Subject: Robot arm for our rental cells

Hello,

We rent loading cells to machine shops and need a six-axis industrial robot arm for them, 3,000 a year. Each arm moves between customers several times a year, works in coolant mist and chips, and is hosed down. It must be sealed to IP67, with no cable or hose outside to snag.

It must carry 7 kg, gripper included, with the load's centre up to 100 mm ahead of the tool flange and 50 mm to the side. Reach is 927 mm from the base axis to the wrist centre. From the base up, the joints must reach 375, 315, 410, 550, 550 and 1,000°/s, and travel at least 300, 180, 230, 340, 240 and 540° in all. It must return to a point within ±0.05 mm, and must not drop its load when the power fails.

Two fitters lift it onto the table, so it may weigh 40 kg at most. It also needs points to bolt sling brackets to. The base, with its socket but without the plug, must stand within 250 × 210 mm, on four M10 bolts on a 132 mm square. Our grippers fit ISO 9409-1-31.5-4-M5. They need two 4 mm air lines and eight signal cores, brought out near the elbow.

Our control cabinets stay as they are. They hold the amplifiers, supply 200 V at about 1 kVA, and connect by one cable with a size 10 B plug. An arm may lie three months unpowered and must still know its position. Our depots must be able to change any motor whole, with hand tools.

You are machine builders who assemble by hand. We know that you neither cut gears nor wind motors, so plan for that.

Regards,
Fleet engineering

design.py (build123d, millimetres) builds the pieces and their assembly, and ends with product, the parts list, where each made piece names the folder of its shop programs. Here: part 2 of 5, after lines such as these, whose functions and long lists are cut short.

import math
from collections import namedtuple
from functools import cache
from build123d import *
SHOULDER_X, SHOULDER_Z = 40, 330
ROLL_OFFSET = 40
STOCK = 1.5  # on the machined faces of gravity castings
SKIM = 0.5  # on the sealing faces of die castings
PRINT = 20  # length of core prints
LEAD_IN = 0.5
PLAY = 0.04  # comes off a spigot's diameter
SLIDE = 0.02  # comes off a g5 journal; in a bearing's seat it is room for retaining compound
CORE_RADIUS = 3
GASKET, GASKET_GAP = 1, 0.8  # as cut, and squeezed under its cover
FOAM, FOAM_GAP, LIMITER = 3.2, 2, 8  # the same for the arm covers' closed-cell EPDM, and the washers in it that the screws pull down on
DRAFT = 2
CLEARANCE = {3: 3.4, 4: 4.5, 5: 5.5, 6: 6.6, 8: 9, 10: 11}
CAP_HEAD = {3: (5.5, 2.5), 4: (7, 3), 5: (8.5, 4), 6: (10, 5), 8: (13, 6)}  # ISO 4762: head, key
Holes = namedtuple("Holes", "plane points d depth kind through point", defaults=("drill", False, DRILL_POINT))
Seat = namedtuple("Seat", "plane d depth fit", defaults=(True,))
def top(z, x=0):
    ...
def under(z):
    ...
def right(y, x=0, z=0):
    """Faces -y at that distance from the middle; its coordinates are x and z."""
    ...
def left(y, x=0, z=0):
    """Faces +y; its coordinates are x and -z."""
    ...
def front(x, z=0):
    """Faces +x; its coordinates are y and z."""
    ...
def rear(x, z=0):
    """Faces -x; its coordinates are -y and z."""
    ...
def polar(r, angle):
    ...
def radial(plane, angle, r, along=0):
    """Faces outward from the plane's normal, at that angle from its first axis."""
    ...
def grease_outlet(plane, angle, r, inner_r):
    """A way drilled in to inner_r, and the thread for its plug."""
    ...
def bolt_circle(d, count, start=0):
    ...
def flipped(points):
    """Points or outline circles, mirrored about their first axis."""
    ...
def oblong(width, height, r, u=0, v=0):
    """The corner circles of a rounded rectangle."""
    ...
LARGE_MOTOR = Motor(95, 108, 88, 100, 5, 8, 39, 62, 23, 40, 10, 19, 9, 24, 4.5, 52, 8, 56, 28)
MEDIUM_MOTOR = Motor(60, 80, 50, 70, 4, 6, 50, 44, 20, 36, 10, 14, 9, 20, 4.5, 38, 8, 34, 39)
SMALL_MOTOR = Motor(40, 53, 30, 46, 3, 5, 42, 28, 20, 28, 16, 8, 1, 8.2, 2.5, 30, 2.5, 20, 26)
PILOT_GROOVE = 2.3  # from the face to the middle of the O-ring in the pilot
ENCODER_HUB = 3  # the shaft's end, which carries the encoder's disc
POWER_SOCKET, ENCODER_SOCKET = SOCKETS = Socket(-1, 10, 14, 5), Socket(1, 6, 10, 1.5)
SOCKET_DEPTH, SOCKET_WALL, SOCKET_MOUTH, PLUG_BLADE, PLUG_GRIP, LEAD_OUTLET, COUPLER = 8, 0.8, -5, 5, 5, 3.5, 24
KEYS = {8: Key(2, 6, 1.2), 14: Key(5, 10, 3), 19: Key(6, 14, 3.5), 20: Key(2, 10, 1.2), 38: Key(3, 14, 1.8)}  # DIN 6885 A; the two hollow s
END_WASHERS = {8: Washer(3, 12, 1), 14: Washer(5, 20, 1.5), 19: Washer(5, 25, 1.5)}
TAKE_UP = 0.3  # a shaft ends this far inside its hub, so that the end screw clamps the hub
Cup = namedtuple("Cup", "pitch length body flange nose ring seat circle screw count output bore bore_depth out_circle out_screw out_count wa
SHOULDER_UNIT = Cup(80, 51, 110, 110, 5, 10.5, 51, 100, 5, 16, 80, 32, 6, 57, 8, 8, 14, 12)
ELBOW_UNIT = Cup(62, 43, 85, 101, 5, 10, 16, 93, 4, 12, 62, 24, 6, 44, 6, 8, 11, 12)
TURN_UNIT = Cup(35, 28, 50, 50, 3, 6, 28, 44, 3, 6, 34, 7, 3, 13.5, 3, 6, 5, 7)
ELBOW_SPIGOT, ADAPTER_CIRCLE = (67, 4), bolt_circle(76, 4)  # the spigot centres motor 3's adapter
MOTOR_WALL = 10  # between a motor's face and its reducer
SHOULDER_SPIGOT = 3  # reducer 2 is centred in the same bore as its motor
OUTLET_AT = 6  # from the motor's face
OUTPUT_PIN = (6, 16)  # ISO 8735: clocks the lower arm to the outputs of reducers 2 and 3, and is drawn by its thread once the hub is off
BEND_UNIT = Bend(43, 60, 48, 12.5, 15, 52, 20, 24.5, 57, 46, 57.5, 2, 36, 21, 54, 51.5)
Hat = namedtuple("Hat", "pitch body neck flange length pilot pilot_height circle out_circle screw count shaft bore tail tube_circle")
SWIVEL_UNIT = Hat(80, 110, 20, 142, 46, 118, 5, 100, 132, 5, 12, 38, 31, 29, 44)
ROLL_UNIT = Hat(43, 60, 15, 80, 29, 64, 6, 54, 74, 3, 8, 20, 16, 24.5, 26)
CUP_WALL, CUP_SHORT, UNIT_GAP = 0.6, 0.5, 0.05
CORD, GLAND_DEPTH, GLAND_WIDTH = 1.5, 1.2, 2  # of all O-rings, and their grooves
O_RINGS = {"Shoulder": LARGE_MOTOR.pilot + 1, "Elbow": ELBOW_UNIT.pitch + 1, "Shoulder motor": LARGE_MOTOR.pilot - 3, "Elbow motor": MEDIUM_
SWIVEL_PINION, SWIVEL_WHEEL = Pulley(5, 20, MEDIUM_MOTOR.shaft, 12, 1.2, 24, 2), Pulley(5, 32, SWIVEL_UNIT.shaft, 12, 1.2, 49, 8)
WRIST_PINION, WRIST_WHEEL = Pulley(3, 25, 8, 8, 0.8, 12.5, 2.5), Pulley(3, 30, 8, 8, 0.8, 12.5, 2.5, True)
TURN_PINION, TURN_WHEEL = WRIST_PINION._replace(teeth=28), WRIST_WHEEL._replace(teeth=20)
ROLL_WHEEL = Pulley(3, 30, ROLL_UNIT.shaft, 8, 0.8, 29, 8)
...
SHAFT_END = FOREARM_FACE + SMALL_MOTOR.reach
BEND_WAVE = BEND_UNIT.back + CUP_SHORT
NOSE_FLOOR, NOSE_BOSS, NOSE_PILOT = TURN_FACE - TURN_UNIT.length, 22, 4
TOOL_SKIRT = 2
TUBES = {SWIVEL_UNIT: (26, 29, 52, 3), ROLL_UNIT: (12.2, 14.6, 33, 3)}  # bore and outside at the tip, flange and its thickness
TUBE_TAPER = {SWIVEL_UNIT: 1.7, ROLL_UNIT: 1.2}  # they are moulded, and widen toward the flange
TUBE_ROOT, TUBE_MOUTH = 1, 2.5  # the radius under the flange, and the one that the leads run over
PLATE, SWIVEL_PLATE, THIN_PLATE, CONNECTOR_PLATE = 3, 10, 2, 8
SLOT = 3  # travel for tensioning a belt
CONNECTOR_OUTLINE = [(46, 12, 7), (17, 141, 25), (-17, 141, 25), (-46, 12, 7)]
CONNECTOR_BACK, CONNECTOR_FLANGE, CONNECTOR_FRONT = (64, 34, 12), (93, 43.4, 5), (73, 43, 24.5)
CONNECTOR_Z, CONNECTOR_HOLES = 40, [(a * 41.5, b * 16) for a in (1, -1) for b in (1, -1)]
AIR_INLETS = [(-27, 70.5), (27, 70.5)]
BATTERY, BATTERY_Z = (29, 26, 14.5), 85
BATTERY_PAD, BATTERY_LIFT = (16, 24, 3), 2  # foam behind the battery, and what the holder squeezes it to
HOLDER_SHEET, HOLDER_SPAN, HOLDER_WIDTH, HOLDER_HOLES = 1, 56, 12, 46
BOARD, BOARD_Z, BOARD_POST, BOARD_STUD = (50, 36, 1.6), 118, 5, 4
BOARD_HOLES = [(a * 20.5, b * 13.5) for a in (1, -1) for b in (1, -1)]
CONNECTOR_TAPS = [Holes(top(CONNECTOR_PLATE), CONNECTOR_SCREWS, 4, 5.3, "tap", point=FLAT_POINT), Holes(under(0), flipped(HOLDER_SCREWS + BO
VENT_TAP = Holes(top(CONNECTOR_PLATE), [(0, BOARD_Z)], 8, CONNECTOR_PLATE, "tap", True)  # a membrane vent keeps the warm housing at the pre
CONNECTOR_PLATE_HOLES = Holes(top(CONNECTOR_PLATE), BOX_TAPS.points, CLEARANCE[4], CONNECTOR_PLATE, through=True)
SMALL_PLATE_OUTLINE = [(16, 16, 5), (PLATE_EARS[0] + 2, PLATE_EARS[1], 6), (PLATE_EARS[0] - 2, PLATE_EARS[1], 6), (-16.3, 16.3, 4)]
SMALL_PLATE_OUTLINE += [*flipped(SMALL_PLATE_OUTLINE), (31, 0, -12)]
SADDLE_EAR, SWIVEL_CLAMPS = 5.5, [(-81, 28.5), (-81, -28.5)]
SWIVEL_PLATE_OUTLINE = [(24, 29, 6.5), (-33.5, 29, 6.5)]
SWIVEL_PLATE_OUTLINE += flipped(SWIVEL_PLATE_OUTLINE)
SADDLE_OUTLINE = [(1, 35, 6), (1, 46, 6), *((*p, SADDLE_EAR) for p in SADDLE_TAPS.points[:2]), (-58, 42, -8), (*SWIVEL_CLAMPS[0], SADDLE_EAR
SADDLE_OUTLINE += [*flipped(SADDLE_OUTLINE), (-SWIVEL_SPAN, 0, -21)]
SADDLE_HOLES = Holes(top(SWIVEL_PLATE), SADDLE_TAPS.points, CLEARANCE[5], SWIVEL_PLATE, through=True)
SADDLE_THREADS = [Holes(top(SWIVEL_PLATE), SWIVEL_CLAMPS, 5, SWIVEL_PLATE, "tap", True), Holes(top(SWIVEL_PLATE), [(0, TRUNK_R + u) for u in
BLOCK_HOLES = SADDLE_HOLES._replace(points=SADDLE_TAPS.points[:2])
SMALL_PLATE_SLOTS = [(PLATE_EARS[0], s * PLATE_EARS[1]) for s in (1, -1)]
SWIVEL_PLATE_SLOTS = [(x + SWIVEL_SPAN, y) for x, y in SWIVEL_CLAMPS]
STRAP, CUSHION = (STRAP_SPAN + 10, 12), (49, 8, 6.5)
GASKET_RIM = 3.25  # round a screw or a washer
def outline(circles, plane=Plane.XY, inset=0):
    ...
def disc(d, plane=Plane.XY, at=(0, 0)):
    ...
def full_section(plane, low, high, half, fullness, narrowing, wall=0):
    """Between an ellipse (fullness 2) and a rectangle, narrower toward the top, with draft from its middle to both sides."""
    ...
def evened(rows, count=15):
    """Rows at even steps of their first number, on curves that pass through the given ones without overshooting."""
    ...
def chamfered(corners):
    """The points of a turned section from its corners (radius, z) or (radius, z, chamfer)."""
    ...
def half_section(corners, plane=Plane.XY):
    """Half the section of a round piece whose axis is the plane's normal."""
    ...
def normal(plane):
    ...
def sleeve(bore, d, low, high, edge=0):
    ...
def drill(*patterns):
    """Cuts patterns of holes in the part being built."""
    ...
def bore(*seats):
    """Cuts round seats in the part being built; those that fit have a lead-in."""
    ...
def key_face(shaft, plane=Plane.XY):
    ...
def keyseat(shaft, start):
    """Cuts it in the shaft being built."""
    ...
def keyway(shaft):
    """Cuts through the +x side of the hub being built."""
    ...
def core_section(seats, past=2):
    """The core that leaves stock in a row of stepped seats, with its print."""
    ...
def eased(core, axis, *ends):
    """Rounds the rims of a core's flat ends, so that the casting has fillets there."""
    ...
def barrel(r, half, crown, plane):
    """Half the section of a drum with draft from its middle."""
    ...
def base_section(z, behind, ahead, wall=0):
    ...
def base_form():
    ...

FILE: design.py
@cache
def base_room():
    with BuildPart() as room:
        loft([base_section(*row, BASE_WALL) for row in BASE_ROWS])
        split(bisect_by=under(DECK_UNDER - STOCK))
        add(eased(room.part, Axis.Z, -1), mode=Mode.REPLACE)
        extrude(outline(BOX_OUTLINE[1:3] + [(-44, 10, 9), (44, 10, 9)], rear(-40), BASE_WALL), -40 - BOX_X - 8)
        split(bisect_by=top(FLOOR_TOP))
        extrude(disc(2 * COLUMN_R + 12, top(DECK_UNDER - STOCK, 5)), BASE_HEIGHT, mode=Mode.SUBTRACT)
        extrude([disc(12, BOX_TAPS.plane, p) for p in BOX_TAPS.points], -14, mode=Mode.SUBTRACT)
        extrude([disc(14, STOP_TAPS.plane, p) for p in STOP_TAPS.points], -STOP_BOSS + 0.5, mode=Mode.SUBTRACT)
        extrude([disc(9, FLOOR_TAPS.plane, p) for p in FLOOR_TAPS.points], -13.5, mode=Mode.SUBTRACT)
        extrude(outline(FLOOR_WINDOW, top(-PRINT)), PRINT + FLOOR_TOP)
        extrude(outline(FLOOR_WINDOW, top(-PRINT), STOCK - FLOOR_RIM), PRINT + FLOOR_RECESS - STOCK)
        extrude(outline(BOX_WINDOW, rear(BOX_X + 16)), PRINT + 16)
        revolve(core_section([Seat(BASE_SEATS[0].plane, BASE_SEATS[1].d, BASE_HEIGHT - DECK_TOP), BASE_SEATS[3]], 6), Axis.Z)
    return room.part


def make_base():
    with BuildPart() as base:
        add(base_form())
        add(base_room(), mode=Mode.SUBTRACT)
        for face in (top(0), under(BASE_HEIGHT), front(BOX_X), rear(DATUM_X)):
            split(bisect_by=face)
        extrude(outline(FLOOR_WINDOW, inset=-FLOOR_RIM), FLOOR_RECESS, mode=Mode.SUBTRACT)
        extrude(disc(DECK_FACED, under(DECK_UNDER)), STOCK, mode=Mode.SUBTRACT)
        extrude(outline(STOP_POCKET, top(STOP_SEAT)), BASE_HEIGHT - STOP_SEAT, mode=Mode.SUBTRACT)
        bore(*BASE_SEATS)
        drill(ANCHORS, BASE_DOWELS, FLOOR_TAPS, BOX_TAPS, DECK_HOLES, SADDLE_TAPS, BASE_EARTH, SITE_EARTH, STOP_TAPS, BASE_ZERO)
    return base.part


def scoop(y, drop):
    """The room beside the turret in which the lower arm swings."""
    low = [(x, z - drop) for x, z in LEDGE]
    with BuildSketch() as sketch:
        with BuildLine():
            ThreePointArc(*low)
            Polyline(low[2], (low[2][0], 2 * DRUM_Z), (low[0][0], 2 * DRUM_Z), low[0])
        make_face()
    return right(y) * sketch.face()


def buffer_track(wall=0):
    """The room that the shoulder's buffers sweep, from one anvil over the drum to the other."""
    past, buffer = wall / 6 * 17, SHOULDER_BUFFER
    start = Plane(Pos(SHOULDER_X, 0, DRUM_Z) * stop_face(buffer, ANVIL_ANGLES[0] - past, 1).location)
    section = outline(oblong(buffer.d + 4, buffer.d + 12, 2, 0, 4.5 * start.y_dir.dot(Vector(0, -1, 0))), start, -wall)
    return Solid.revolve(section, ANVIL_ANGLES[1] - ANVIL_ANGLES[0] + 2 * past, normal(right(0, SHOULDER_X, DRUM_Z)))


@cache
def turret_form():
    reach, wide, high = SWIVEL_LUG
    pad_long, pad_high, pad_z, pad_y = TURRET_PAD
    drum = left(0, SHOULDER_X, DRUM_Z)
    with BuildPart() as form:
        loft([disc(2 * r, top(z, x)) for z, x, r in COLUMN_ROWS])
        for s in (1, -1):
            loft([scoop(s * CHEEK_Y, 0), scoop(s * (CHEEK_Y + 20), 4)], mode=Mode.SUBTRACT)
        add(buffer_track(), mode=Mode.SUBTRACT)
        revolve(barrel(DRUM_R, DRUM_HALF + STOCK, DRUM_CROWN, drum), normal(drum))
        for angle, side in zip(ANVIL_ANGLES, (1, -1)):
            face = Plane(right(DRUM_HALF, SHOULDER_X, DRUM_Z).location * Rot(0, 0, angle))
            extrude(outline(oblong(ANVIL[0] + 6, ANVIL[1], 2, SHOULDER_BUFFER.radius - 3, -side * (ANVIL[1] / 2 + 0.3)), face), -ANVIL[2], taper=-DRAFT)
        toe = reach + LUG_TOE - 3
        lug = [(toe, 4, 3), (toe, high / 2 - 2, 3), (reach + 3, high / 2 + 4.5, -3), (reach - 3, high - 4, 3), (reach - 27, high - 4, 3), (reach - 27, 4, 3)]
        loft([outline(lug, right(y), abs(y) / 20) for y in (-wide / 2 - STOCK, 0, wide / 2 + STOCK)], ruled=True)
        for side in (right, left):
            extrude(outline(oblong(pad_long, pad_high, 6), side(pad_y, 0, pad_z)), -8, taper=-10)
        crowned = HATCH_OUTLINE[:2] + [(0, 20.6, 20)] + HATCH_OUTLINE[2:] + [(0, -20.6, 20)]
        extrude(outline(crowned, HATCH.offset(STOCK)), -45)
    return form.part


@cache
def turret_room():
    drive_y = WEB_BACK - STOCK
    support_y = DRUM_HALF - SHOULDER_SUPPORT[0].depth - BEARING_LIP
    with BuildPart() as room:
        loft([disc(2 * (r - TURRET_WALL), top(z, x)) for z, x, r in COLUMN_ROWS])
        split(bisect_by=top(SKIRT + SEAT_RING))
        split(bisect_by=under(COLUMN_ROWS[-1][0] - 2 * TURRET_WALL))
        add(eased(room.part, Axis.Z, 0, -1), mode=Mode.REPLACE)
        for s in (1, -1):
            loft([scoop(s * (CHEEK_Y - TURRET_WALL), TURRET_WALL), scoop(s * (CHEEK_Y + 20), TURRET_WALL + 4)], mode=Mode.SUBTRACT)
        add(buffer_track(TURRET_WALL), mode=Mode.SUBTRACT)
        extrude(outline(HATCH_OUTLINE, HATCH.offset(PRINT), HATCH_RIM), -PRINT - 45)
        for ring in (left(drive_y, SHOULDER_X, DRUM_Z), right(support_y, SHOULDER_X, DRUM_Z)):
            extrude(disc(2 * DRUM_R - 2, ring), DRUM_HALF, mode=Mode.SUBTRACT)
        for taps in PAD_TAPS:
            extrude([disc(13, taps.plane, p) for p in taps.points], -19, mode=Mode.SUBTRACT)
        extrude(disc(2 * (DRUM_R + 1 - TURRET_WALL), left(-support_y, SHOULDER_X, DRUM_Z)), drive_y + support_y)
        for seats in (SKIRT_SEATS, SHOULDER_SEATS, SHOULDER_SUPPORT):
            revolve(core_section(seats), normal(seats[0].plane))
    return room.part


def lug_cuts(side):
    """The two slots that form a flank of the stop lug, on the turret's lower face: the flank itself and its relief."""
    (start, r), (high, angle), flank, end = LUG_ROOT, LUG_RELIEF, SWIVEL_LUG[1] / 2, SWIVEL_LUG[0] + 15
    wide = high * math.tan(math.radians(angle)) + LEAD_IN
    return [(x, side * (flank + r), r) for x in (start + r, end)], [(x, side * (flank + LEAD_IN), wide) for x in (COLUMN_R + wide, end)]


def make_turret():
    with BuildPart() as turret:
        add(turret_form())
        add(turret_room(), mode=Mode.SUBTRACT)
        split(bisect_by=top(0))
        for seats in (SHOULDER_SEATS, SHOULDER_SUPPORT):
            extrude(disc(2 * DRUM_R + 2, seats[0].plane), STOCK, mode=Mode.SUBTRACT)
        extrude(outline(HATCH_OUTLINE, HATCH, -2), STOCK + 1, mode=Mode.SUBTRACT)
        bore(*SKIRT_SEATS, *SHOULDER_SEATS, WEB_BORE, *SHOULDER_SUPPORT)
        extrude(disc(WEB_FACED, WEB_BORE.plane), STOCK, mode=Mode.SUBTRACT)
        for flank, relief in map(lug_cuts, (1, -1)):
            extrude(outline(flank), SWIVEL_LUG[2], mode=Mode.SUBTRACT)
            extrude(outline(relief), LUG_RELIEF[0] + LEAD_IN, taper=LUG_RELIEF[1], mode=Mode.SUBTRACT)
        drill(SKIRT_TAPS, SHOULDER_TAPS, WEB_TAPS, HATCH_TAPS, PULLER_NOTCHES, *PAD_TAPS, *TURRET_ZEROS, *SHOULDER_OUTLET)
    return turret.part


def arm_section(y, at_hubs, between, wall=0):
    return outline([(x, z, r - (between if x else at_hubs)) for x, z, r in ARM_OUTLINE], right(y), wall)


def bridge_sections(wall=0):
    rows = [(-y, *rest) for y, *rest in BRIDGE_ROWS[:0:-1]] + list(BRIDGE_ROWS)
    stretch = 1 + wall / BRIDGE_ROWS[-1][0]
    return [outline(oblong(x1 - x0, z1 - z0, r, (x0 + x1) / 2, (z0 + z1) / 2), right(y * stretch), wall) for y, x0, x1, z0, z1, r in rows]


def lug_outline(buffer, *faces):
    """Of a lug between two faces, at its tip."""
    corners = [face.from_local_coords((s * (buffer.d / 2 - 2.5) + 0.5, 0, -2)) for face, turn in zip(faces, (1, -1)) for s in (-turn, turn)]
    return outline([(p.X, p.Z, 2) for p in corners], right(buffer.y - buffer.d / 2 + 0.5))


@cache
def arm_form():
    with BuildPart() as form:
        loft(bridge_sections())
        for s in (1, -1):
            loft([arm_section(s * y, *insets) for y, *insets in ARM_ROWS])
            fillet(form.edges(Select.NEW), CORE_RADIUS)
        for z, unit, _ in ARM_JOINTS:
            extrude(disc(unit.output, left(OUTPUT_Y - STOCK, 0, z)), 2 * STOCK)
        forward, backward, down, over = (taps.plane for taps in BUFFER_TAPS)
        for buffer, *faces in ((SHOULDER_BUFFER, forward, backward), (ELBOW_BUFFER, down.offset(4 - BUFFER_LUG), down), (ELBOW_BUFFER, over, over.offset(4 - BUFFER_LUG))):
            extrude(lug_outline(buffer, *faces), ARM_WEB + 4 - buffer.y + buffer.d / 2)
    return form.part


@cache
def arm_channel(s):
    """The core of one side's channel: s is 1 on the cable side, -1 on the drive side."""
    with BuildPart() as channel:
        loft([arm_section(s * y, 0, between, ARM_WALL) for y, between in ((ARM_WEB, 5), (82, 0), (ARM_FACE + PRINT, 0))], ruled=True)
        add(eased(channel.part, Axis.Y, -(s > 0)), mode=Mode.REPLACE)
        floor, out = right(s * ARM_INNER), (0, -s, 0)
        bosses = ARM_SCREWS + (STRAP_TAPS.points + ARM_EARTH.points) * (s > 0)
        extrude([disc(ARM_BOSS, floor, p) for p in bosses], ARM_FACE + STOCK - ARM_INNER, out, mode=Mode.SUBTRACT)
        for z, unit, bearing in ARM_JOINTS:
            extrude(disc(bearing.bore + 22 if s > 0 else unit.output, floor, (0, z)), ARM_HUB + STOCK - ARM_INNER, out, mode=Mode.SUBTRACT)
        if s > 0:
            extrude([outline(oblong(STRAP_SPAN, 6, 1, *p), floor) for p in STRAPS], STRAP_RIB - ARM_INNER, out, mode=Mode.SUBTRACT)
            lug = BUFFER_TAPS[2].plane.offset(-BUFFER_LUG / 2).origin
            extrude(disc(LUG_POCKET[0], left(-ARM_WEB, lug.X, lug.Z)), LUG_POCKET[1], taper=10)
        for _, seat in STUB_SEATS if s > 0 else HUB_SEATS:
            revolve(core_section([seat], 0), normal(seat.plane))
    return channel.part


@cache
def arm_room():
    with BuildPart() as room:
        loft(bridge_sections(BRIDGE_WALL))
        add([arm_channel(1), arm_channel(-1)])
    return room.part


def make_lower_arm():
    with BuildPart() as arm:
        add(arm_form())
        add(arm_room(), mode=Mode.SUBTRACT)
        for face in (left(-ARM_FACE), right(-ARM_FACE)):
            split(bisect_by=face)
        extrude([disc(unit.output + 2, left(OUTPUT_Y, 0, z)) for z, unit, _ in ARM_JOINTS], -STOCK, mode=Mode.SUBTRACT)
        for seats in HUB_SEATS + STUB_SEATS:
            bore(*seats)
        drill(*ARM_COVER_TAPS, *HUB_HOLES, *PIN_HOLES, *STUB_TAPS, STRAP_TAPS, ARM_EARTH, CHEEK_TAPS, *ARM_ZEROS)
        for taps in BUFFER_TAPS:
            drill(taps)
    return arm.part


@cache
def elbow_form():
    half = DRUM_HALF + STOCK
    with BuildPart() as form:
        loft([full_section(front(x), *row) for x, *row in evened(ELBOW_ROWS)])
        with BuildSketch(Plane.YZ):
            with BuildLine():
                Spline([(half * share, DRUM_CROWN * (abs(share) - 1) - ELBOW_DRUM_R) for share in (-1, -0.5, -0.2, -0.08, -0.03, 0, 0.03, 0.08, 0.2, 0.5, 1)])
                Polyline((half, -ELBOW_DRUM_R), (half, 0), (-half, 0), (-half, -ELBOW_DRUM_R))
            make_face()
        revolve(axis=Axis.Y)
        fillet(form.edges(Select.NEW), ELBOW_BLEND)
        extrude(outline(oblong(*ELBOW_LUG[:2], 2, *ELBOW_LUG[2:]), right(DRUM_HALF), 0.2), -40, taper=-DRAFT)
        extrude(outline(ELBOW_SIDE_PAD, right(ELBOW_SIDE_Y)), -5, taper=-20)
        long, wide, x, z = ELBOW_TOP_PAD
        loft([outline(oblong(long, 8, 3, x, z - 4), right(y), abs(y) / 28) for y in (-wide / 2, 0, wide / 2)], ruled=True)
    return form.part


@cache
def elbow_room():
    drive_y = OUTPUT_Y - ELBOW_UNIT.seat - SEAT_RING
    support_y = DRUM_HALF - ELBOW_SUPPORT[0].depth - BEARING_LIP
    with BuildPart() as room:
        loft([full_section(front(x), *row, ELBOW_WALL) for x, *row in evened(((ELBOW_REAR - PRINT, *ELBOW_ROWS[0][1:]), *ELBOW_ROWS))])
        split(bisect_by=rear(BULKHEAD - STOCK))
        for ring in (left(drive_y), right(support_y)):
            extrude(disc(2 * ELBOW_DRUM_R - 4, ring), DRUM_HALF, mode=Mode.SUBTRACT)
        extrude([disc(15, rear(ELBOW_REAR - STOCK), (u + math.copysign(1.5, u), v)) for u, v in ELBOW_COVER_TAPS.points], -15, mode=Mode.SUBTRACT)
        for post in ROLL_POST_TAPS.points:
            extrude(disc(POST_TOP - 0.5, ROLL_POST_TAPS.plane.offset(STOCK), post), -ROLL_POST - 1, taper=-8, mode=Mode.SUBTRACT)
        extrude(outline(oblong(*TIE_LUG[:2], 4, TIE_LUG_TAPS.points[1][0]), TIE_LUG_TAPS.plane.offset(STOCK)), -TIE_LUG[2] - STOCK, mode=Mode.SUBTRACT)
        for d, below in ((PLUG_RECESS + 7, 3.5), (2 * PLUG_TAP.d, PLUG_TAP.depth)):
            extrude(disc(d, top(PLUG_FLOOR - below), PLUG_AT), 30, mode=Mode.SUBTRACT)
        extrude(disc(2 * (ELBOW_DRUM_R - ELBOW_WALL), left(-support_y)), drive_y + support_y)
        for seats in (ELBOW_SEATS, ELBOW_SUPPORT, ROLL_SEATS[1:]):
            revolve(core_section(seats), normal(seats[0].plane))
    return room.part


def make_elbow_housing():
    with BuildPart() as elbow:
        add(elbow_form())
        add(elbow_room(), mode=Mode.SUBTRACT)
        for face in (front(ELBOW_REAR), rear(ELBOW_FRONT), left(-DRUM_HALF), right(-DRUM_HALF)):
            split(bisect_by=face)
        extrude(disc(BULKHEAD_FACED, rear(BULKHEAD, ROLL_OFFSET)), FACING, mode=Mode.SUBTRACT)
        extrude(disc(POSTS_FACED, ROLL_POST_TAPS.plane), FACING, mode=Mode.SUBTRACT)
        extrude(disc(PLUG_RECESS, PLUG_TAP.plane, PLUG_AT), 20, mode=Mode.SUBTRACT)
        extrude(disc(SPOT_FACE, ROLL_OUTLET[0].plane), SPOT_DEPTH, mode=Mode.SUBTRACT)
        bore(*ELBOW_SEATS, *ELBOW_SUPPORT, *ROLL_SEATS)
        drill(ELBOW_TAPS, ROLL_HOLES, ROLL_POST_TAPS, ELBOW_COVER_TAPS, TIE_LUG_TAPS, PLUG_TAP, ROLL_OUTLET_WAY, *ELBOW_ZEROS)
        drill(*ROLL_OUTLET)
    return elbow.part


@cache
def forearm_form():
    half = FOREARM_FACE + STOCK
    with BuildPart() as form:
        neck = [(0, NECK_START - STOCK), (NECK_R, NECK_START - STOCK), (NECK_WAIST + 0.5, NECK_START + 30), (NECK_WAIST, NECK_RUN_OUT), (0, NECK_RUN_OUT)]
        revolve(half_section(neck, Plane((0, 0, 0), (0, 0, -1), (1, 0, 0))), Axis.X)
        for side in (left, right):
            extrude(outline(oblong(100, 100, 1, NECK_END + STOCK + 50), side(half)), 10, taper=-3, mode=Mode.SUBTRACT)
        loft([outline(FOREARM_OUTLINE, right(y), inset) for y, inset in ((-half, 0), (0, -FOREARM_CROWN), (half, 0))], ruled=True)
    return form.part


@cache
def fork_room():
    with BuildPart() as room:
        extrude(outline(FORK_OUTLINE, right(0)), FORK_HALF, both=True)
        extrude(disc(BEND_UNIT.output, left(BEND_FACE - STOCK)), 5, mode=Mode.SUBTRACT)
        extrude(disc(WRIST_BEARING.bore - 2 * STOCK, right(0)), FOREARM_FACE + PRINT, both=True)
        extrude(disc(BEND_UNIT.sleeve - 2 * STOCK, left(0)), FOREARM_FACE + PRINT)
    return room.part


@cache
def forearm_room():
    inside, flats = NECK_WAIST - FOREARM_WALL, NECK_END - FOREARM_WALL
    with BuildPart() as room:
        extrude(disc(2 * inside, Plane((NECK_START + NECK_RING, 0, 0), (0, 0, -1), (1, 0, 0))), NECK_RUN_OUT - NECK_START - NECK_RING)
        add(eased(room.part, Axis.X, 0), mode=Mode.REPLACE)
        for side in (left, right):
            extrude(outline(oblong(100, 100, 1, flats + 50), side(FOREARM_FACE - FOREARM_WALL)), 10, taper=-30, mode=Mode.SUBTRACT)
        add(eased(extrude(outline(FOREARM_OUTLINE, right(0), FOREARM_WALL - 0.5), FORK_HALF, both=True, mode=Mode.PRIVATE), Axis.Y, 0, -1))
        extrude(outline(FORK_OUTLINE, right(0), -FOREARM_WALL), FOREARM_FACE, both=True, mode=Mode.SUBTRACT)
        for taps in FOREARM_COVER_TAPS:
            extrude([disc(10, taps.plane, p) for p in taps.points], -12, mode=Mode.SUBTRACT)
        extrude(outline(MOTOR_WINDOW, right(0)), FOREARM_FACE + PRINT, both=True)
        revolve(core_section([NECK_SEAT]), Axis.X)
    return room.part

def make_forearm():
    with BuildPart() as forearm:
        add(forearm_form())
        add([forearm_room(), fork_room()], mode=Mode.SUBTRACT)
        split(bisect_by=front(NECK_START))
        for side in FOREARM_SIDES:
            extrude(outline(oblong(300, 120, 1, NECK_END + 150), side), 10, mode=Mode.SUBTRACT)
        extrude(disc(BEND_UNIT.output + 2, left(BEND_FACE)), -STOCK, mode=Mode.SUBTRACT)
        bore(NECK_SEAT, CUP_RECESS, *FORK_SEATS)
        drill(NECK_TAPS, FORK_HOLES, FORK_TAPS, TIE_HOLES, FORK_ZERO, *FOREARM_COVER_TAPS, *MOTOR_PLATE_TAPS)
    return forearm.part


@cache
def wrist_form():
    with BuildPart() as form:
        revolve(barrel(WRIST_R, WRIST_HALF + STOCK, 0.8, left(0)), Axis.Y)
        loft([full_section(front(x), *row) for x, *row in WRIST_ROWS])
    return form.part


@cache
def wrist_room():
    with BuildPart() as room:
        for seats in (BEND_SEATS, WRIST_SUPPORT):
            revolve(core_section(seats, 0), Axis.Y)
        extrude(disc(GEAR_ROOM, right(0)), GEAR_ROOM_END, both=True)
    return room.part


def make_wrist_housing():
    with BuildPart() as wrist:
        add(wrist_form())
        add(wrist_room(), mode=Mode.SUBTRACT)
        for face in (rear(WRIST_FRONT), left(-WRIST_HALF), right(-WRIST_HALF)):
            split(bisect_by=face)
        bore(*BEND_SEATS, *WRIST_SUPPORT, SNAP_SEAT, NOSE_SEAT)
        drill(BEND_HEADS, NOSE_TAPS, *WRIST_PORTS, WRIST_ZERO)
        drill(BEND_HOLES)
    return wrist.part


# ---- Die-cast covers: the sealing face is z = 0. Each *_shell gives the outside and the hollow as cast.


def cover_shell(outer, inner, screws, pads=(), notches=(), bosses=()):
    with BuildPart() as outside:
        loft(outer)
        for pad in pads:
            extrude(pad, 2 - pad.center().Z, taper=-12)
        extrude(notches or [disc(COVER_NOTCH, top(COVER_SEAT), p) for p in screws], 40, taper=-3, mode=Mode.SUBTRACT)
    with BuildPart() as hollow:
        loft(inner)
        extrude([disc(COVER_BOSS, top(-SKIM), p) for p in screws], 45, taper=-4, mode=Mode.SUBTRACT)
        for boss in bosses:
            extrude(boss, 3, taper=-20, mode=Mode.SUBTRACT)
    return outside.part, hollow.part


def cover_holes(screws, seat=COVER_SEAT):
    return Holes(under(0), flipped(screws), CLEARANCE[4], seat, through=True)


def finished_cover(shell, *holes):
    with BuildPart() as cover:
        add(shell[0])
        add(shell[1], mode=Mode.SUBTRACT)
        split(bisect_by=Plane.XY)
        drill(*holes)
    return cover.part


@cache
def arm_cover_shell():
    outer, inner = ([outline(ARM_OUTLINE, top(z), inset) for z, inset in rows] for rows in (ARM_COVER_ROWS, ARM_COVER_ROOM))
    return cover_shell(outer, inner, ARM_SCREWS)


@cache
def make_right_arm_cover():
    return finished_cover(arm_cover_shell(), cover_holes(ARM_SCREWS))


def make_left_arm_cover():
    with BuildPart() as cover:
        add(make_right_arm_cover())
        mirror(about=Plane.XZ, mode=Mode.REPLACE)
    return cover.part


def forearm_cover_shell():
    def section(z, share, inset=0):
        circles = [tuple(a + (b - a) * share for a, b in zip(rim, panel)) for rim, panel in zip(FOREARM_OUTLINE, FOREARM_PANEL)]
        return outline(circles, top(z), inset)

    wall = FOREARM_COVER_WALL
    outer = [section(z, share) for z, share in FOREARM_COVER_ROWS]
    inner = [section(z - wall * (0.4 + 0.6 * math.sqrt(share)), share, wall * (1 - 0.8 * share)) for z, share in FOREARM_COVER_ROWS]
    pads = [outline([(x, s * (CLAMP_PAD[1] - CLAMP_PAD[0]) / 2, CLAMP_PAD[0] / 2) for s in (1, -1)], top(z)) for x, z in CLAMP_PADS]
    bosses = [disc(CLAMP_BOSS[0], top(FOREARM_COVER_ROWS[-1][0] - wall - CLAMP_BOSS[1]), p) for p in CLAMP_TAPS.points]
    return cover_shell(outer, inner, FOREARM_SCREWS, pads=pads, bosses=bosses)


def make_forearm_cover():
    return finished_cover(forearm_cover_shell(), cover_holes(FOREARM_SCREWS), CLAMP_TAPS)


def elbow_cover_shell():
    outer, inner = ([full_section(top(z), *row) for z, *row in rows] for rows in (ELBOW_COVER_ROWS, ELBOW_COVER_ROOM))
    scallops = [outline([(u, v, COVER_NOTCH / 2), (1.3 * u, v + 0.2 * (v - 20), COVER_NOTCH / 2)], top(ELBOW_COVER_SEAT)) for u, v in ELBOW_COVER_TAPS.points]
    return cover_shell(outer, inner, ELBOW_COVER_TAPS.points, notches=scallops)


def make_elbow_cover():
    return finished_cover(elbow_cover_shell(), cover_holes(ELBOW_COVER_TAPS.points, ELBOW_COVER_SEAT), *USER_PORTS)


def turret_cover_shell():
    outer, inner = ([outline(HATCH_OUTLINE, top(z), inset) for z, inset in rows] for rows in (HATCH_ROWS, HATCH_ROOM))
    return cover_shell(outer, inner, HATCH_TAPS.points)


def make_turret_cover():
    return finished_cover(turret_cover_shell(), cover_holes(HATCH_TAPS.points))


# ---- Turned pieces: each *_section lists the corners (radius, z, chamfer) of half its section


def turned(corners, *holes):
    with BuildPart() as piece:
        revolve(half_section(corners), Axis.Z)
        if holes:
            drill(*holes)
    return piece.part


def adapter_section():
    r, pilot, recess, end = ELBOW_UNIT.body / 2 - 0.5, MEDIUM_MOTOR.pilot / 2, ELBOW_SPIGOT[0] / 2, MOTOR_WALL + ELBOW_SPIGOT[1]
    return [(pilot, 0, LEAD_IN), (r, 0, LEAD_IN), (r, end, LEAD_IN), (recess, end, 0.3), (recess, MOTOR_WALL), (pilot, MOTOR_WALL, LEAD_IN)]


ADAPTER_TAPS = Holes(under(0), bolt_circle(MEDIUM_MOTOR.circle, 4, 45), MEDIUM_MOTOR.screw, 7.1, "tap")
ADAPTER_HOLES = Holes(under(0), ADAPTER_CIRCLE, CLEARANCE[4], MOTOR_WALL + ELBOW_SPIGOT[1], through=True)
ELBOW_OUTLET = grease_outlet(top(OUTLET_AT), 22.5, ELBOW_UNIT.body / 2 - 0.5, MEDIUM_MOTOR.pilot / 2 - 1)  # it faces the elbow cover, and takes a drain tube


def make_elbow_adapter():
    return turned(adapter_section(), ADAPTER_TAPS, ADAPTER_HOLES, *ELBOW_OUTLET)


def hub_section(unit):
    """Centres the lower arm on a reducer's output."""
    r, end = (unit.bore - PLAY) / 2, OUTPUT_Y - unit.bore_depth + 1 - ARM_HUB
    flange = unit.out_circle / 2 + unit.out_screw
    return [(0, end), (r, end, 1), (r, 0), (flange, 0, LEAD_IN), (flange, HUB_FLANGE, LEAD_IN), (0, HUB_FLANGE)]


def hub_holes(unit):
    """The bolt circle, and the port that lets grease in."""
    return (Holes(top(HUB_FLANGE), bolt_circle(unit.out_circle, unit.out_count), CLEARANCE[unit.out_screw], HUB_FLANGE, through=True),
            Holes(top(HUB_FLANGE), [(0, 0)], 6, HUB_FLANGE - hub_section(unit)[0][1], "tap", True))


def make_shoulder_hub():
    return turned(hub_section(SHOULDER_UNIT), *hub_holes(SHOULDER_UNIT))


def make_elbow_hub():
    return turned(hub_section(ELBOW_UNIT), *hub_holes(ELBOW_UNIT))


def stub_section(bearing, seal):
    """Carries the support bearing and lets the harness through."""
    r, end = bearing.bore / 2, DRUM_HALF - seal.width - bearing.width - ARM_HUB
    seat, pilot, step = r - SLIDE / 2, r + STUB_STEP / 2 - PLAY, ARM_INNER - ARM_HUB
    return [(r - STUB_WALL, end, 1), (seat, end, 1), (seat, step), (pilot, step + 1), (pilot, 0),
            (r + 8, 0, LEAD_IN), (r + 8, STUB_FLANGE, LEAD_IN), (r - STUB_WALL, STUB_FLANGE, 1)]


def stub_holes(bearing):
    """The bolt circle, and two threads that jack the stub out. In service they hold the cable guide."""
    return (Holes(top(STUB_FLANGE), bolt_circle(bearing.bore + 8, 6, 30), CLEARANCE[4], STUB_FLANGE, through=True),
            Holes(top(STUB_FLANGE), bolt_circle(bearing.bore + 8, 2), 4, STUB_FLANGE, "tap", True))


def make_shoulder_stub():
    return turned(stub_section(SHOULDER_BEARING, SHOULDER_SEAL), *stub_holes(SHOULDER_BEARING))


def make_elbow_stub():
    return turned(stub_section(ELBOW_BEARING, ELBOW_SEAL), *stub_holes(ELBOW_BEARING))


def guide_section(inner, outer, height, radius):
    """A ring with draft, rounded toward its bore."""
    with BuildSketch() as sketch:
        Polygon((inner, 0), (outer, 0), (outer - height * math.tan(math.radians(GUIDE_LEAN)), height), (inner + 0.15, height), align=None)
        corners = sketch.vertices().group_by(Axis.Y)[-1].sort_by(Axis.X)
        fillet(corners[0], radius)
        fillet(sketch.vertices().sort_by_distance(corners[1])[0], GUIDE_WALL / 2)
    return Plane.XZ * sketch.face()


def guide_shell(bearing):
    """The outside of a cable guide, and the hollow under it for the stub's screws."""
    inner, outer, feet = bearing.bore / 2 - STUB_WALL - 0.5, bearing.bore / 2 + 8, stub_holes(bearing)[1].points
    with BuildPart() as outside:
        revolve(guide_section(inner, outer, GUIDE_HEIGHT, GUIDE_ROUND), Axis.Z)
        extrude([outline([(u, 0, COVER_NOTCH / 2), (1.2 * u, 0, COVER_NOTCH / 2)], top(GUIDE_SEAT)) for u, _ in feet], GUIDE_HEIGHT, taper=-DRAFT, mode=Mode.SUBTRACT)
        with PolarLocations(outer, 2):
            Box(1, *GATE_LAND, align=(Align.MAX, Align.CENTER, Align.MIN))
        drill(cover_holes(feet, GUIDE_SEAT))
    with BuildPart() as hollow:
        revolve(guide_section(inner + GUIDE_WALL, outer + 5, GUIDE_HEIGHT - GUIDE_WALL, GUIDE_ROUND - GUIDE_WALL), Axis.Z)
        extrude([outline([(u, 0, GUIDE_BOSS / 2), (1.3 * u, 0, GUIDE_BOSS / 2)]) for u, _ in feet], GUIDE_HEIGHT, taper=-DRAFT, mode=Mode.SUBTRACT)
        extrude(Face.make_rect(2 * outer, GUIDE_NECK), GUIDE_HEIGHT, taper=-DRAFT, mode=Mode.SUBTRACT)
        add(outside.part, mode=Mode.INTERSECT)
    return outside.part, hollow.part


def cable_guide(bearing):
    outside, hollow = guide_shell(bearing)
    with BuildPart() as guide:
        add(outside)
        add(hollow, mode=Mode.SUBTRACT)
    return guide.part


def make_shoulder_cable_guide():
    return cable_guide(SHOULDER_BEARING)


def make_elbow_cable_guide():
    return cable_guide(ELBOW_BEARING)


def cartridge_section(outside, plate):
    """Enters a fork cheek from outside, and holds an input shaft's two bearings."""
    seat, end = (SHAFT_BEARING.d + SLIDE) / 2, FOREARM_FACE + HUB_PLATE
    return [(seat, outside[0][1], LEAD_IN), *outside, (plate / 2, FOREARM_FACE, 0.3), (plate / 2, end, 0.3), (HUB_LIP_BORE / 2, end), (HUB_LIP_BORE / 2, FOREARM_FACE), (seat, FOREARM_FACE)]


def bend_hub_section():
    r = (BEND_UNIT.bore - SLIDE) / 2
    return cartridge_section([(r, INNER_BEARING - LEAD_IN, LEAD_IN), (r, FOREARM_FACE)], BEND_UNIT.flange)


def wrist_stub_section():
    r, pilot = (WRIST_BEARING.bore - SLIDE) / 2, (FORK_SEATS[1].d - PLAY) / 2
    return cartridge_section([(r, INNER_BEARING - LEAD_IN, LEAD_IN), (r, FORK_HALF), (pilot, FORK_HALF + 1), (pilot, FOREARM_FACE)], STUB_PLATE)


BEND_HUB_HOLES, WRIST_STUB_HOLES = (Holes(top(FOREARM_FACE + HUB_PLATE), holes.points, CLEARANCE[3], HUB_PLATE, through=True) for holes in (FORK_HOLES, FORK_TAPS))
WRIST_STUB_JACKS = Holes(WRIST_STUB_HOLES.plane, bolt_circle(FORK_CIRCLE, 2, 90), 3, HUB_PLATE, "tap", True)


def make_bend_hub():
    return turned(bend_hub_section(), BEND_HUB_HOLES)


def make_wrist_stub():
    return turned(wrist_stub_section(), WRIST_STUB_HOLES, WRIST_STUB_JACKS)


def collar_section():
    seal, room, web = ROLL_SEAL.d / 2, ROLL_UNIT.flange / 2 + 0.25, COLLAR_LENGTH - COLLAR_WEB
    return [(seal, 0, LEAD_IN), (COLLAR_R, 0, LEAD_IN), (COLLAR_R, 10), (NECK_R, COLLAR_LENGTH, 0.3), (ROLL_UNIT.pilot / 2, COLLAR_LENGTH, 0.3),
            (ROLL_UNIT.pilot / 2, web, LEAD_IN), (room, web), (room, ROLL_SEAL.width), (seal, ROLL_SEAL.width)]


COLLAR_HOLES = Holes(top(COLLAR_LENGTH), NECK_TAPS.points, CLEARANCE[3], COLLAR_WEB, through=True)


def make_roll_collar():
    return turned(collar_section(), COLLAR_HOLES, COLLAR_PORT, COLLAR_ZERO)


def nose_section():
    seat, pilot, start, lip = (SHAFT_BEARING.d + SLIDE) / 2, (NOSE_SEAT.d - SLIDE) / 2, INNER_BEARING - LEAD_IN, OUTER_BEARING + SHAFT_BEARING.width
    step, body, seal = WRIST_FRONT - NOSE_PILOT, TURN_UNIT.body / 2, HEAD_END - TURN_SEAL.width
    return [(seat, start, LEAD_IN), (NOSE_BOSS / 2, start, LEAD_IN), (NOSE_BOSS / 2, step), (pilot, step, LEAD_IN), (pilot, WRIST_FRONT), (NOSE_R, WRIST_FRONT, LEAD_IN),
            (NOSE_R, HEAD_START - 4), (HEAD_R, HEAD_START - 1), (HEAD_R, HEAD_END, 1), (TURN_SEAL.d / 2, HEAD_END, LEAD_IN), (TURN_SEAL.d / 2, seal),
            (body, seal, LEAD_IN), (body, NOSE_FLOOR), (HUB_LIP_BORE / 2, NOSE_FLOOR), (HUB_LIP_BORE / 2, lip), (seat, lip)]


NOSE_HOLES = Holes(top(NOSE_FLOOR), NOSE_TAPS.points, CLEARANCE[3], NOSE_FLOOR - WRIST_FRONT, through=True)


def make_wrist_nose():
    return turned(nose_section(), NOSE_HOLES, NOSE_PORT, NOSE_ZERO)


def tool_flange_section():
    d, thick, recess, deep = TOOL_FLANGE
    return [(0, 0), (TURN_UNIT.output / 2, 0), (TURN_UNIT.output / 2, -TOOL_SKIRT, 0.3), (d / 2, -TOOL_SKIRT, LEAD_IN), (d / 2, thick, LEAD_IN),
            (recess / 2, thick, LEAD_IN), (recess / 2, thick - deep), (0, thick - deep)]


TOOL_HOLES = Holes(top(TOOL_FLANGE[1] - TOOL_FLANGE[3]), bolt_circle(TURN_UNIT.out_circle, TURN_UNIT.out_count), CLEARANCE[3], TOOL_FLANGE[1] - TOOL_FLANGE[3], through=True)


def make_tool_flange():
    return turned(tool_flange_section(), TOOL_HOLES, TOOL_TAPS, TOOL_DOWEL, FLANGE_PORT, DRIVE_PIN_HOLE)


def tube_section(unit):
    inside, d, flange, thick = TUBES[unit]
    end, wider = -unit.length - unit.pilot_height - unit.tail - 1, TUBE_TAPER[unit]
    return [(inside / 2, end, 0.4), (d / 2, end, 0.4), ((d + wider) / 2, 0), (flange / 2, 0), (flange / 2, thick), ((inside + wider) / 2, thick)]


def tube_holes(unit):
    return Holes(top(TUBES[unit][3]), bolt_circle(unit.tube_circle, 2), CLEARANCE[3], TUBES[unit][3], through=True)


def guide_tube(unit):
    corners = tube_section(unit)
    with BuildPart() as tube:
        with BuildSketch(Plane.XZ) as section:
            Polygon(*chamfered(corners), align=None)
            for corner, radius in ((corners[2], TUBE_ROOT), (corners[-1], TUBE_MOUTH)):
                fillet(section.vertices().sort_by_distance(corner)[0], radius)
        revolve(axis=Axis.Z)
        drill(tube_holes(unit))
    return tube.part


def make_swivel_guide_tube():
    return guide_tube(SWIVEL_UNIT)


def make_roll_guide_tube():
    return guide_tube(ROLL_UNIT)


def spacer_section(bore, d):
    return sleeve(bore, d, INNER_BEARING + SHAFT_BEARING.width, OUTER_BEARING)


def make_gear_spacer():
    """Between the inner rings of a wrist shaft; the shaft seal runs on it, so it is hardened to 52 HRC and plunge-ground to Ra 0.4."""
    return turned(spacer_section(SHAFT_BEARING.bore, SHAFT_SEAL.bore))


def make_seal_sleeve():
    """Between the outer rings; it holds the shaft seal."""
    return turned(spacer_section(SHAFT_SEAL.d, SHAFT_BEARING.d))


def shaft_section(start):
    return sleeve(0, SHAFT_BEARING.bore - SLIDE, start, SHAFT_END, 0.2)


HUB_START = BELT_PLANE - WRIST_WHEEL.boss
SHAFT_END_TAP, BEND_SHAFT_TAP = (Holes(end, [(0, 0)], 3, 6, "tap") for end in (top(SHAFT_END), under(BEND_WAVE)))
MITRE_PIN_HOLE = Holes(front(SHAFT_BEARING.bore / 2, MITRE_PIN_AT), [(0, 0)], MITRE_PIN[0], SHAFT_BEARING.bore, "ream", True)


def make_bend_shaft():
    with BuildPart() as shaft:
        revolve(half_section(shaft_section(BEND_WAVE)), Axis.Z)
        for start in (BEND_WAVE + TAKE_UP, HUB_START):
            keyseat(SHAFT_BEARING.bore, start)
        drill(SHAFT_END_TAP, BEND_SHAFT_TAP)
    return shaft.part


def make_gear_shaft():
    with BuildPart() as shaft:
        revolve(half_section(shaft_section(GEAR_SHAFT_START)), Axis.Z)
        keyseat(SHAFT_BEARING.bore, HUB_START)
        drill(SHAFT_END_TAP, MITRE_PIN_HOLE)
    return shaft.part


def tip_radius(pulley):
    return pulley.pitch * pulley.teeth / math.tau - GROOVE[pulley.pitch].pitch_line


def pocket_floor(pulley):
    """Where the end washer lies, in a pulley on a solid shaft."""
    motor = MEDIUM_MOTOR if pulley == SWIVEL_PINION else SMALL_MOTOR
    return motor.reach + TAKE_UP - motor.shoulder - pulley.boss


def pulley_section(pulley):
    r, hole, boss, width = tip_radius(pulley), pulley.bore / 2, pulley.boss_d / 2, pulley.width
    lip = r + PULLEY_LIP
    rim = [(r, 0), (r, width - pulley.rim), (lip, width - pulley.rim), (lip, width)] if pulley.outboard else [(lip, 0), (lip, pulley.rim), (r, pulley.rim), (r, width)]
    mouth = [(hole, width)]
    if pulley.bore in END_WASHERS:
        pocket = END_WASHERS[pulley.bore].d / 2 + 0.25
        mouth = [(pocket, width), (pocket, pocket_floor(pulley)), (hole, pocket_floor(pulley))]
    return [(hole, -pulley.boss, 0.2), (boss, -pulley.boss), (boss, 0), *rim, *mouth]


def set_screw_taps(pulley):
    depth = (pulley.boss_d - pulley.bore) / 2 + 0.5
    return [Holes(radial(top(-pulley.boss / 2), a, pulley.boss_d / 2), [(0, 0)], SET_SCREW[0], depth, "tap", True) for a in SET_ANGLES if pulley.bore not in END_WASHERS]


def toothed_face(pulley):
    groove, r = GROOVE[pulley.pitch], tip_radius(pulley)
    centre = r - groove.depth + groove.root
    gap = outline([(centre, 0, groove.root), (centre + groove.depth, 0, groove.root + polar(groove.depth, FLARE)[1])])
    with BuildSketch() as teeth:
        Circle(r)
        with PolarLocations(0, pulley.teeth):
            add(gap, mode=Mode.SUBTRACT)
        fillet([v for v in teeth.vertices() if math.hypot(v.X, v.Y) > r - 0.01], groove.tip)
    return teeth.face()


def timing_pulley(pulley):
    teeth = toothed_face(pulley)
    with BuildPart() as wheel:
        revolve(half_section(pulley_section(pulley)), Axis.Z)
        with BuildSketch(top(0 if pulley.outboard else pulley.rim)):
            Circle(tip_radius(pulley) + 2 * PULLEY_LIP)
            add(teeth, mode=Mode.SUBTRACT)
        extrude(amount=pulley.width - pulley.rim, mode=Mode.SUBTRACT)
        keyway(pulley.bore)
        for taps in set_screw_taps(pulley):
            drill(taps)
    return wheel.part


def make_swivel_motor_pulley():
    return timing_pulley(SWIVEL_PINION)


def make_swivel_input_pulley():
    return timing_pulley(SWIVEL_WHEEL)


def make_wrist_motor_pulley():
    return timing_pulley(WRIST_PINION)


def make_wrist_input_pulley():
    return timing_pulley(WRIST_WHEEL)


def make_turn_motor_pulley():
    return timing_pulley(TURN_PINION)


def make_turn_input_pulley():
    return timing_pulley(TURN_WHEEL)


def make_roll_input_pulley():
    return timing_pulley(ROLL_WHEEL)


# ---- Sheet pieces, gaskets and the board


def motor_taps(motor, thickness):
    return Holes(top(thickness), bolt_circle(motor.circle, 4, 45), motor.screw, thickness, "tap", True)


def motor_plate(motor, shape, slots, screw, thickness):
    with BuildPart() as plate:
        with BuildSketch():
            add(outline(shape))
            Circle(motor.pilot / 2 + 0.15, mode=Mode.SUBTRACT)
            with Locations(*slots):
                SlotCenterToCenter(SLOT, CLEARANCE[screw], mode=Mode.SUBTRACT)
        extrude(amount=thickness)
        drill(motor_taps(motor, thickness))
    return plate.part


def make_swivel_motor_plate():
    return motor_plate(MEDIUM_MOTOR, SWIVEL_PLATE_OUTLINE, SWIVEL_PLATE_SLOTS, 5, SWIVEL_PLATE)


def make_wrist_motor_plate():
    return motor_plate(SMALL_MOTOR, SMALL_PLATE_OUTLINE, SMALL_PLATE_SLOTS, 4, PLATE)


def make_swivel_saddle():
    with BuildPart() as saddle:
        extrude(outline(SADDLE_OUTLINE), SWIVEL_PLATE)
        drill(SADDLE_HOLES, *SADDLE_THREADS)
    return saddle.part


def make_saddle_block():
    with BuildPart() as spacer:
        with BuildSketch():
            with BuildLine(mode=Mode.PRIVATE):
                middle = CenterArc((0, 0), SADDLE_R, SADDLE_ANGLES[0], SADDLE_ANGLES[1] - SADDLE_ANGLES[0])
            SlotArc(middle, 2 * SADDLE_EAR)
        extrude(amount=SWIVEL_PLATE)
        drill(BLOCK_HOLES)
    return spacer.part


STOP_HOLES = Holes(left(STOP_FOOT, 0, STOP_PLATE + STOP_X - STOP_INSIDE), [(u, 0) for u in STOP_SCREWS], CLEARANCE[8], STOP_FOOT, through=True)


def make_swivel_stop():
    with BuildPart() as stop:
        with BuildSketch() as blank:
            finger = [(STOP_ROOT / 2, STOP_SOLE), (STOP_TIP / 2, STOP_NECK), (STOP_TIP / 2, STOP_HEIGHT)]
            Polygon((STOP_HEEL, 0), (STOP_TOE, 0), (STOP_TOE, STOP_FOOT), (STOP_STEP, STOP_FOOT), (STOP_STEP, STOP_SOLE),
                    *finger, *((-u, v) for u, v in reversed(finger)), (STOP_HEEL, STOP_SOLE - 2), align=None)
            fillet(blank.vertices(), 2)
        extrude(amount=STOP_PLATE)
        drill(STOP_HOLES)
    return stop.part


def make_harness_bracket():
    t = THIN_PLATE
    with BuildPart() as bracket:
        with BuildSketch(Plane.XZ) as section:
            Polygon((0, 0), (BRACKET_FOOT, 0), (BRACKET_FOOT, t), (t, t), (t, BRACKET_LEG), (0, BRACKET_LEG), align=None)
            for corner, r in (((0, 0), 2 * t), ((t, t), t)):
                fillet(section.vertices().sort_by_distance(corner)[0], r)
        extrude(amount=BRACKET_WIDTH / 2, both=True)
        with Locations(*((u, 0) for u in BRACKET_HOLES)):
            Hole(CLEARANCE[4] / 2)
        with Locations(*((0, s * BRACKET_WIDTH / 2, BRACKET_TIE) for s in (1, -1))):
            Box(3 * t, BRACKET_WIDTH - BRACKET_WAIST, TIE_WIDTH + 0.4, mode=Mode.SUBTRACT)
    return bracket.part


def connector_blank():
    with BuildSketch() as blank:
        add(outline(CONNECTOR_OUTLINE))
        with Locations((0, CONNECTOR_Z)):
            RectangleRounded(CONNECTOR_BACK[0] + 1, CONNECTOR_BACK[1] + 1, 2, mode=Mode.SUBTRACT)
        with Locations(*AIR_INLETS):
            Circle(AIR_UNION / 2 + 0.2, mode=Mode.SUBTRACT)
    return blank.face()


def make_connector_plate():
    with BuildPart() as plate:
        extrude(connector_blank(), CONNECTOR_PLATE)
        drill(CONNECTOR_PLATE_HOLES, VENT_TAP, *CONNECTOR_TAPS)
    return plate.part


def make_floor_plate():
    with BuildPart() as plate:
        extrude(outline(FLOOR_WINDOW, inset=0.5 - FLOOR_RIM), THIN_PLATE)
        with Locations(*FLOOR_TAPS.points):
            Hole(CLEARANCE[4] / 2)
    return plate.part


def make_cable_strap():
    with BuildPart() as strap:
        with BuildSketch():
            RectangleRounded(*STRAP, 4)
            with GridLocations(STRAP_SPAN, 0, 2, 1):
                Circle(CLEARANCE[4] / 2, mode=Mode.SUBTRACT)
        extrude(amount=THIN_PLATE)
    return strap.part

def make_battery_holder():
    t, half, high = HOLDER_SHEET, BATTERY[0] / 2, BATTERY_LIFT + BATTERY[2]
    side = [(half, high), (half, 0), (HOLDER_SPAN / 2, 0), (HOLDER_SPAN / 2, t), (half + t, t), (half + t, high + t)]
    with BuildPart() as holder:
        with BuildSketch(Plane.XZ) as section:
            Polygon(*side, *((-x, z) for x, z in reversed(side)), align=None)
            for corners, r in (((side[0], side[4]), t), ((side[1], side[5]), 2 * t)):
                fillet([v for v in section.vertices() if any(math.dist((abs(v.X), v.Y), c) < 0.01 for c in corners)], r)
        extrude(amount=HOLDER_WIDTH / 2, both=True)
        with GridLocations(HOLDER_HOLES, 0, 2, 1):
            Hole(CLEARANCE[3] / 2 + 0.1)
    return holder.part


def gasket(outer, inner, screws, hole=CLEARANCE[4], thickness=GASKET):
    with BuildPart() as sheet:
        with BuildSketch():
            add(outer)
            add(inner, mode=Mode.SUBTRACT)
            with Locations(*screws):
                Circle(hole / 2 + GASKET_RIM)
                Circle(hole / 2, mode=Mode.SUBTRACT)
            add(outer, mode=Mode.INTERSECT)
        extrude(amount=thickness)
    return sheet.part


def make_arm_gasket():
    """Soft (ASTM D1056 2A1) and thick, for the cover's ends, which reach past the screws: they lift about 0.15 of the 1.2 squeeze, which leaves 33%."""
    return gasket(outline(ARM_OUTLINE), outline(ARM_OUTLINE, inset=ARM_WALL), ARM_SCREWS, LIMITER, FOAM)


def make_forearm_gasket():
    return gasket(outline(FOREARM_OUTLINE), outline([(max(x, -205), z, r) for x, z, r in FOREARM_OUTLINE if r > 8 or r < 0], inset=FOREARM_WALL), FOREARM_SCREWS)


def make_elbow_gasket():
    return gasket(*(full_section(Plane.XY, *ELBOW_COVER_ROWS[0][1:], wall) for wall in (0, ELBOW_WALL + 2)), ELBOW_COVER_TAPS.points)


def make_turret_gasket():
    return gasket(outline(HATCH_OUTLINE), outline(HATCH_OUTLINE, inset=HATCH_RIM - 3), HATCH_TAPS.points)


def make_connector_gasket():
    return gasket(outline(CONNECTOR_OUTLINE), outline(BOX_WINDOW), BOX_TAPS.points)


def make_floor_gasket():
    return gasket(outline(FLOOR_WINDOW, inset=0.5 - FLOOR_RIM), outline(FLOOR_WINDOW, inset=-2), FLOOR_TAPS.points)


def make_battery_board():
    with BuildPart() as board:
        with BuildSketch():
            Rectangle(*BOARD[:2])
            with Locations(*BOARD_HOLES):
                Circle(1.6, mode=Mode.SUBTRACT)
        extrude(amount=BOARD[2])
    return board.part


# ---- Bought units, to their outside sizes. A motor's face is z = 0, and its shaft points to +z.


def socket_plane(motor, kind):
    """The mouth of a motor's power or encoder socket."""
    return Plane((kind.side * (motor.brake_d + kind.width) / 2, SOCKET_MOUTH, -motor.stator - kind.length / 2), (1, 0, 0), (0, 1, 0))


def keyed_blade(kind, plane, tight=0):
    with BuildSketch() as sketch:
        Rectangle(kind.width - 2 * SOCKET_WALL + tight, kind.length - 2 * SOCKET_WALL + tight)
        chamfer(sketch.vertices().group_by(Axis.X)[-1].sort_by(Axis.Y)[-1], kind.key)
    return plane * sketch.face()


def socket(motor, kind):
    """Adds a keyed socket to the part being built."""
    plane = socket_plane(motor, kind)
    extrude(plane * Face.make_rect(kind.width, kind.length), -SOCKET_DEPTH)
    extrude(keyed_blade(kind, plane), -PLUG_BLADE, mode=Mode.SUBTRACT)


def make_plug(kind):
    with BuildPart() as plug:
        extrude(outline(oblong(kind.width, kind.length, 1), inset=0.2), PLUG_GRIP)
        extrude(keyed_blade(kind, Plane.XY, PLAY), -PLUG_BLADE)
    return plug.part


def make_coupler(kind):
    """A mated plug and socket in a lead."""
    with BuildPart() as coupler:
        extrude(outline(oblong(kind.length, kind.width, 1)), COUPLER)
    return coupler.part


def rotor_section(motor, gap=0):
    """Shaft, magnets, brake disc and the encoder's hub; with a gap, the room that they turn in."""
    neck, tail = motor.shaft / 2 + 1.5, motor.shaft / 4 + 1
    brake, end = -motor.stator - motor.brake / 2, -motor.stator - motor.brake - ENCODER_HUB - gap
    corners = [(0, end), (tail + gap, end)]
    for r, low, high, after in ((motor.brake_d * 0.4, brake, brake + 2, tail), (motor.rotor_d / 2, 6 - motor.stator, 6 - motor.stator + motor.stack, neck)):
        corners += [(tail + gap, low - gap), (r + gap, low - gap), (r + gap, high + gap), (after + gap / 10, high + gap)]
    return corners + [(neck + gap / 10, motor.shoulder)]


def rotor_room(motor):
    corners = rotor_section(motor, 0.4)
    revolve(half_section([*corners, (0, corners[-1][1])]), Axis.Z, mode=Mode.SUBTRACT)


def make_stator(motor):
    relief, pilot = CAP_HEAD[motor.screw][0] + 1.5, (motor.pilot - PLAY) / 2
    with BuildPart() as stator:
        with BuildSketch():
            Rectangle(motor.frame, motor.frame)
            Circle(motor.corner / 2, mode=Mode.INTERSECT)
            with PolarLocations(motor.circle / 2, 4, 45):
                Circle(CLEARANCE[motor.screw] / 2, mode=Mode.SUBTRACT)
        extrude(amount=-motor.stator)
        with BuildSketch(top(-motor.ear)):
            with PolarLocations((motor.circle + relief) / 2, 4, 45):
                SlotOverall(2 * relief, relief)
        extrude(amount=-motor.stator, mode=Mode.SUBTRACT)
        revolve(half_section([(0, 0), (pilot, 0), (pilot, motor.pilot_height, 0.3), (0, motor.pilot_height)]), Axis.Z)
        if motor.nose > motor.pilot_height:
            extrude(disc(motor.nose_d), motor.nose)
            revolve(half_section(sleeve(motor.pilot - 2 * GLAND_DEPTH, motor.pilot, PILOT_GROOVE - GLAND_WIDTH / 2, PILOT_GROOVE + GLAND_WIDTH / 2)), Axis.Z, mode=Mode.SUBTRACT)
        extrude(disc(motor.shaft + 6, top(motor.nose)), -2, mode=Mode.SUBTRACT)
        for kind in SOCKETS:
            socket(motor, kind)
        rotor_room(motor)
    return stator.part


def make_brake(motor):
    with BuildPart() as brake:
        extrude(disc(motor.brake_d - 0.2, under(-motor.stator)), motor.brake)
        rotor_room(motor)
    return brake.part


def make_encoder(motor):
    with BuildPart() as encoder:
        extrude(disc(motor.encoder_d, under(-motor.stator - motor.brake)), motor.encoder)
        fillet(encoder.edges().sort_by(Axis.Z)[0], 2)
        rotor_room(motor)
    return encoder.part


def make_key(shaft):
    with BuildPart() as key:
        extrude(key_face(shaft), KEYS[shaft].size)
    return key.part


def shaft_tap(motor):
    d = END_WASHERS[motor.shaft].screw
    return Holes(top(motor.reach), [(0, 0)], d, 2 * d + 1, "tap")


def make_rotor(motor):
    r = (motor.shaft - SLIDE) / 2
    with BuildPart() as rotor:
        revolve(half_section([*rotor_section(motor), (r, motor.shoulder), (r, motor.reach, 0.3), (0, motor.reach)]), Axis.Z)
        keyseat(motor.shaft, motor.shoulder)
        drill(shaft_tap(motor))
    return rotor.part


def raceway(unit, gap=0):
    """The square ring that the crossed rollers fill."""
    if isinstance(unit, Cup):
        r, z = unit.output / 2, -(unit.nose + unit.hub) / 2
    elif isinstance(unit, Hat):
        r, z = unit.body / 2, (unit.neck + unit.length * 0.85) / 2
    else:
        r, z = unit.race / 2, (unit.race_start + unit.race_end) / 2
    size = unit.pitch / 32 + gap
    return [(r - size, z), (r, z - size), (r + size, z), (r, z + size)]


def make_rollers(unit):
    return turned(raceway(unit))


def cup_spline_taps(unit):
    return [Holes(under(ELBOW_SPIGOT[1] - unit.length), ADAPTER_CIRCLE, 4, 7, "tap")] * (unit == ELBOW_UNIT)


def cup_output_taps(unit):
    return [Holes(top(0), bolt_circle(unit.out_circle, unit.out_count), unit.out_screw, unit.hub - 1.5, "tap", True)]


def make_cup_spline(unit):
    """Circular spline and outer race. The unit's output face is z = 0."""
    race, teeth, body, back = unit.output / 2 + UNIT_GAP, unit.pitch / 2 - 0.1, (unit.body - PLAY) / 2, -unit.length
    groove = back + GLAND_DEPTH
    outside = [(teeth, back), (body, back, LEAD_IN), (body, -unit.nose)]
    if unit == SHOULDER_UNIT:
        ring, spigot, tip = O_RINGS["Shoulder"] / 2, (LARGE_MOTOR.pilot - SLIDE) / 2, back - SHOULDER_SPIGOT
        outside[:1] = [(teeth, tip), (spigot, tip, LEAD_IN), (spigot, back), (ring, back), (ring, groove), (ring + GLAND_WIDTH, groove), (ring + GLAND_WIDTH, back)]
    elif unit == ELBOW_UNIT:
        ring, spigot, shoulder = O_RINGS["Elbow"] / 2, (ELBOW_SPIGOT[0] - SLIDE) / 2, back + ELBOW_SPIGOT[1]
        outside = [(teeth, back + 0.1), (ring, back + 0.1), (ring, groove), (spigot, groove), (spigot, shoulder), (body, shoulder, LEAD_IN),
                   (body, -unit.seat), (unit.flange / 2, -unit.seat), (unit.flange / 2, -unit.nose)]
    with BuildPart() as spline:
        revolve(half_section([*outside, (race, -unit.nose), (race, -unit.hub - 0.5), (teeth, -unit.hub - 0.5)]), Axis.Z)
        revolve(half_section(raceway(unit)), Axis.Z, mode=Mode.SUBTRACT)
        drill(Holes(top(-unit.nose), spline_circle(unit), 1.25 * CAP_HEAD[unit.screw][0], unit.ring - unit.nose, "counterbore"))
        drill(Holes(top(-unit.ring), spline_circle(unit), CLEARANCE[unit.screw], unit.seat - unit.ring, through=True), *cup_spline_taps(unit))
    return spline.part


def make_cup_flexspline(unit):
    """Flexible cup, inner race and output flange."""
    r, rim, port, race = unit.pitch / 2 - 0.2, CUP_SHORT - unit.length, unit.bore / 2 - 2, (unit.output - PLAY) / 2
    floor = -unit.hub - 1 - CUP_WALL
    with BuildPart() as cup:
        revolve(half_section([(port, floor), (r - CUP_WALL, floor), (r - CUP_WALL, rim), (r, rim), (r, floor + CUP_WALL), (race - 2, floor + CUP_WALL), (race - 2, -unit.hub),
                              (race, -unit.hub), (race, 0, 0.3), (unit.bore / 2, 0, LEAD_IN), (unit.bore / 2, -unit.bore_depth), (port, -unit.bore_depth)]), Axis.Z)
        revolve(half_section(raceway(unit, UNIT_GAP)), Axis.Z, mode=Mode.SUBTRACT)
        drill(*cup_output_taps(unit))
        if unit == TURN_UNIT:
            with BuildSketch():
                with Locations(DRIVE_PIN_AT):
                    SlotOverall(DRIVE_SLOT, DRIVE_PIN[0] + SLIDE)
            extrude(amount=-DRIVE_PIN[1] / 2 - LEAD_IN, mode=Mode.SUBTRACT)
        else:
            drill(Holes(top(0), [polar(unit.out_circle / 2, 180 / unit.out_count)], OUTPUT_PIN[0] + SLIDE, 7))
    return cup.part


BEND_SPLINE_TAPS = Holes(under(BEND_UNIT.seat), BEND_SCREWS, 3, 4.5, "tap", True)
BEND_OUTPUT_TAPS = Holes(top(BEND_FACE), FORK_HOLES.points, 3, 7.5, "tap", True)
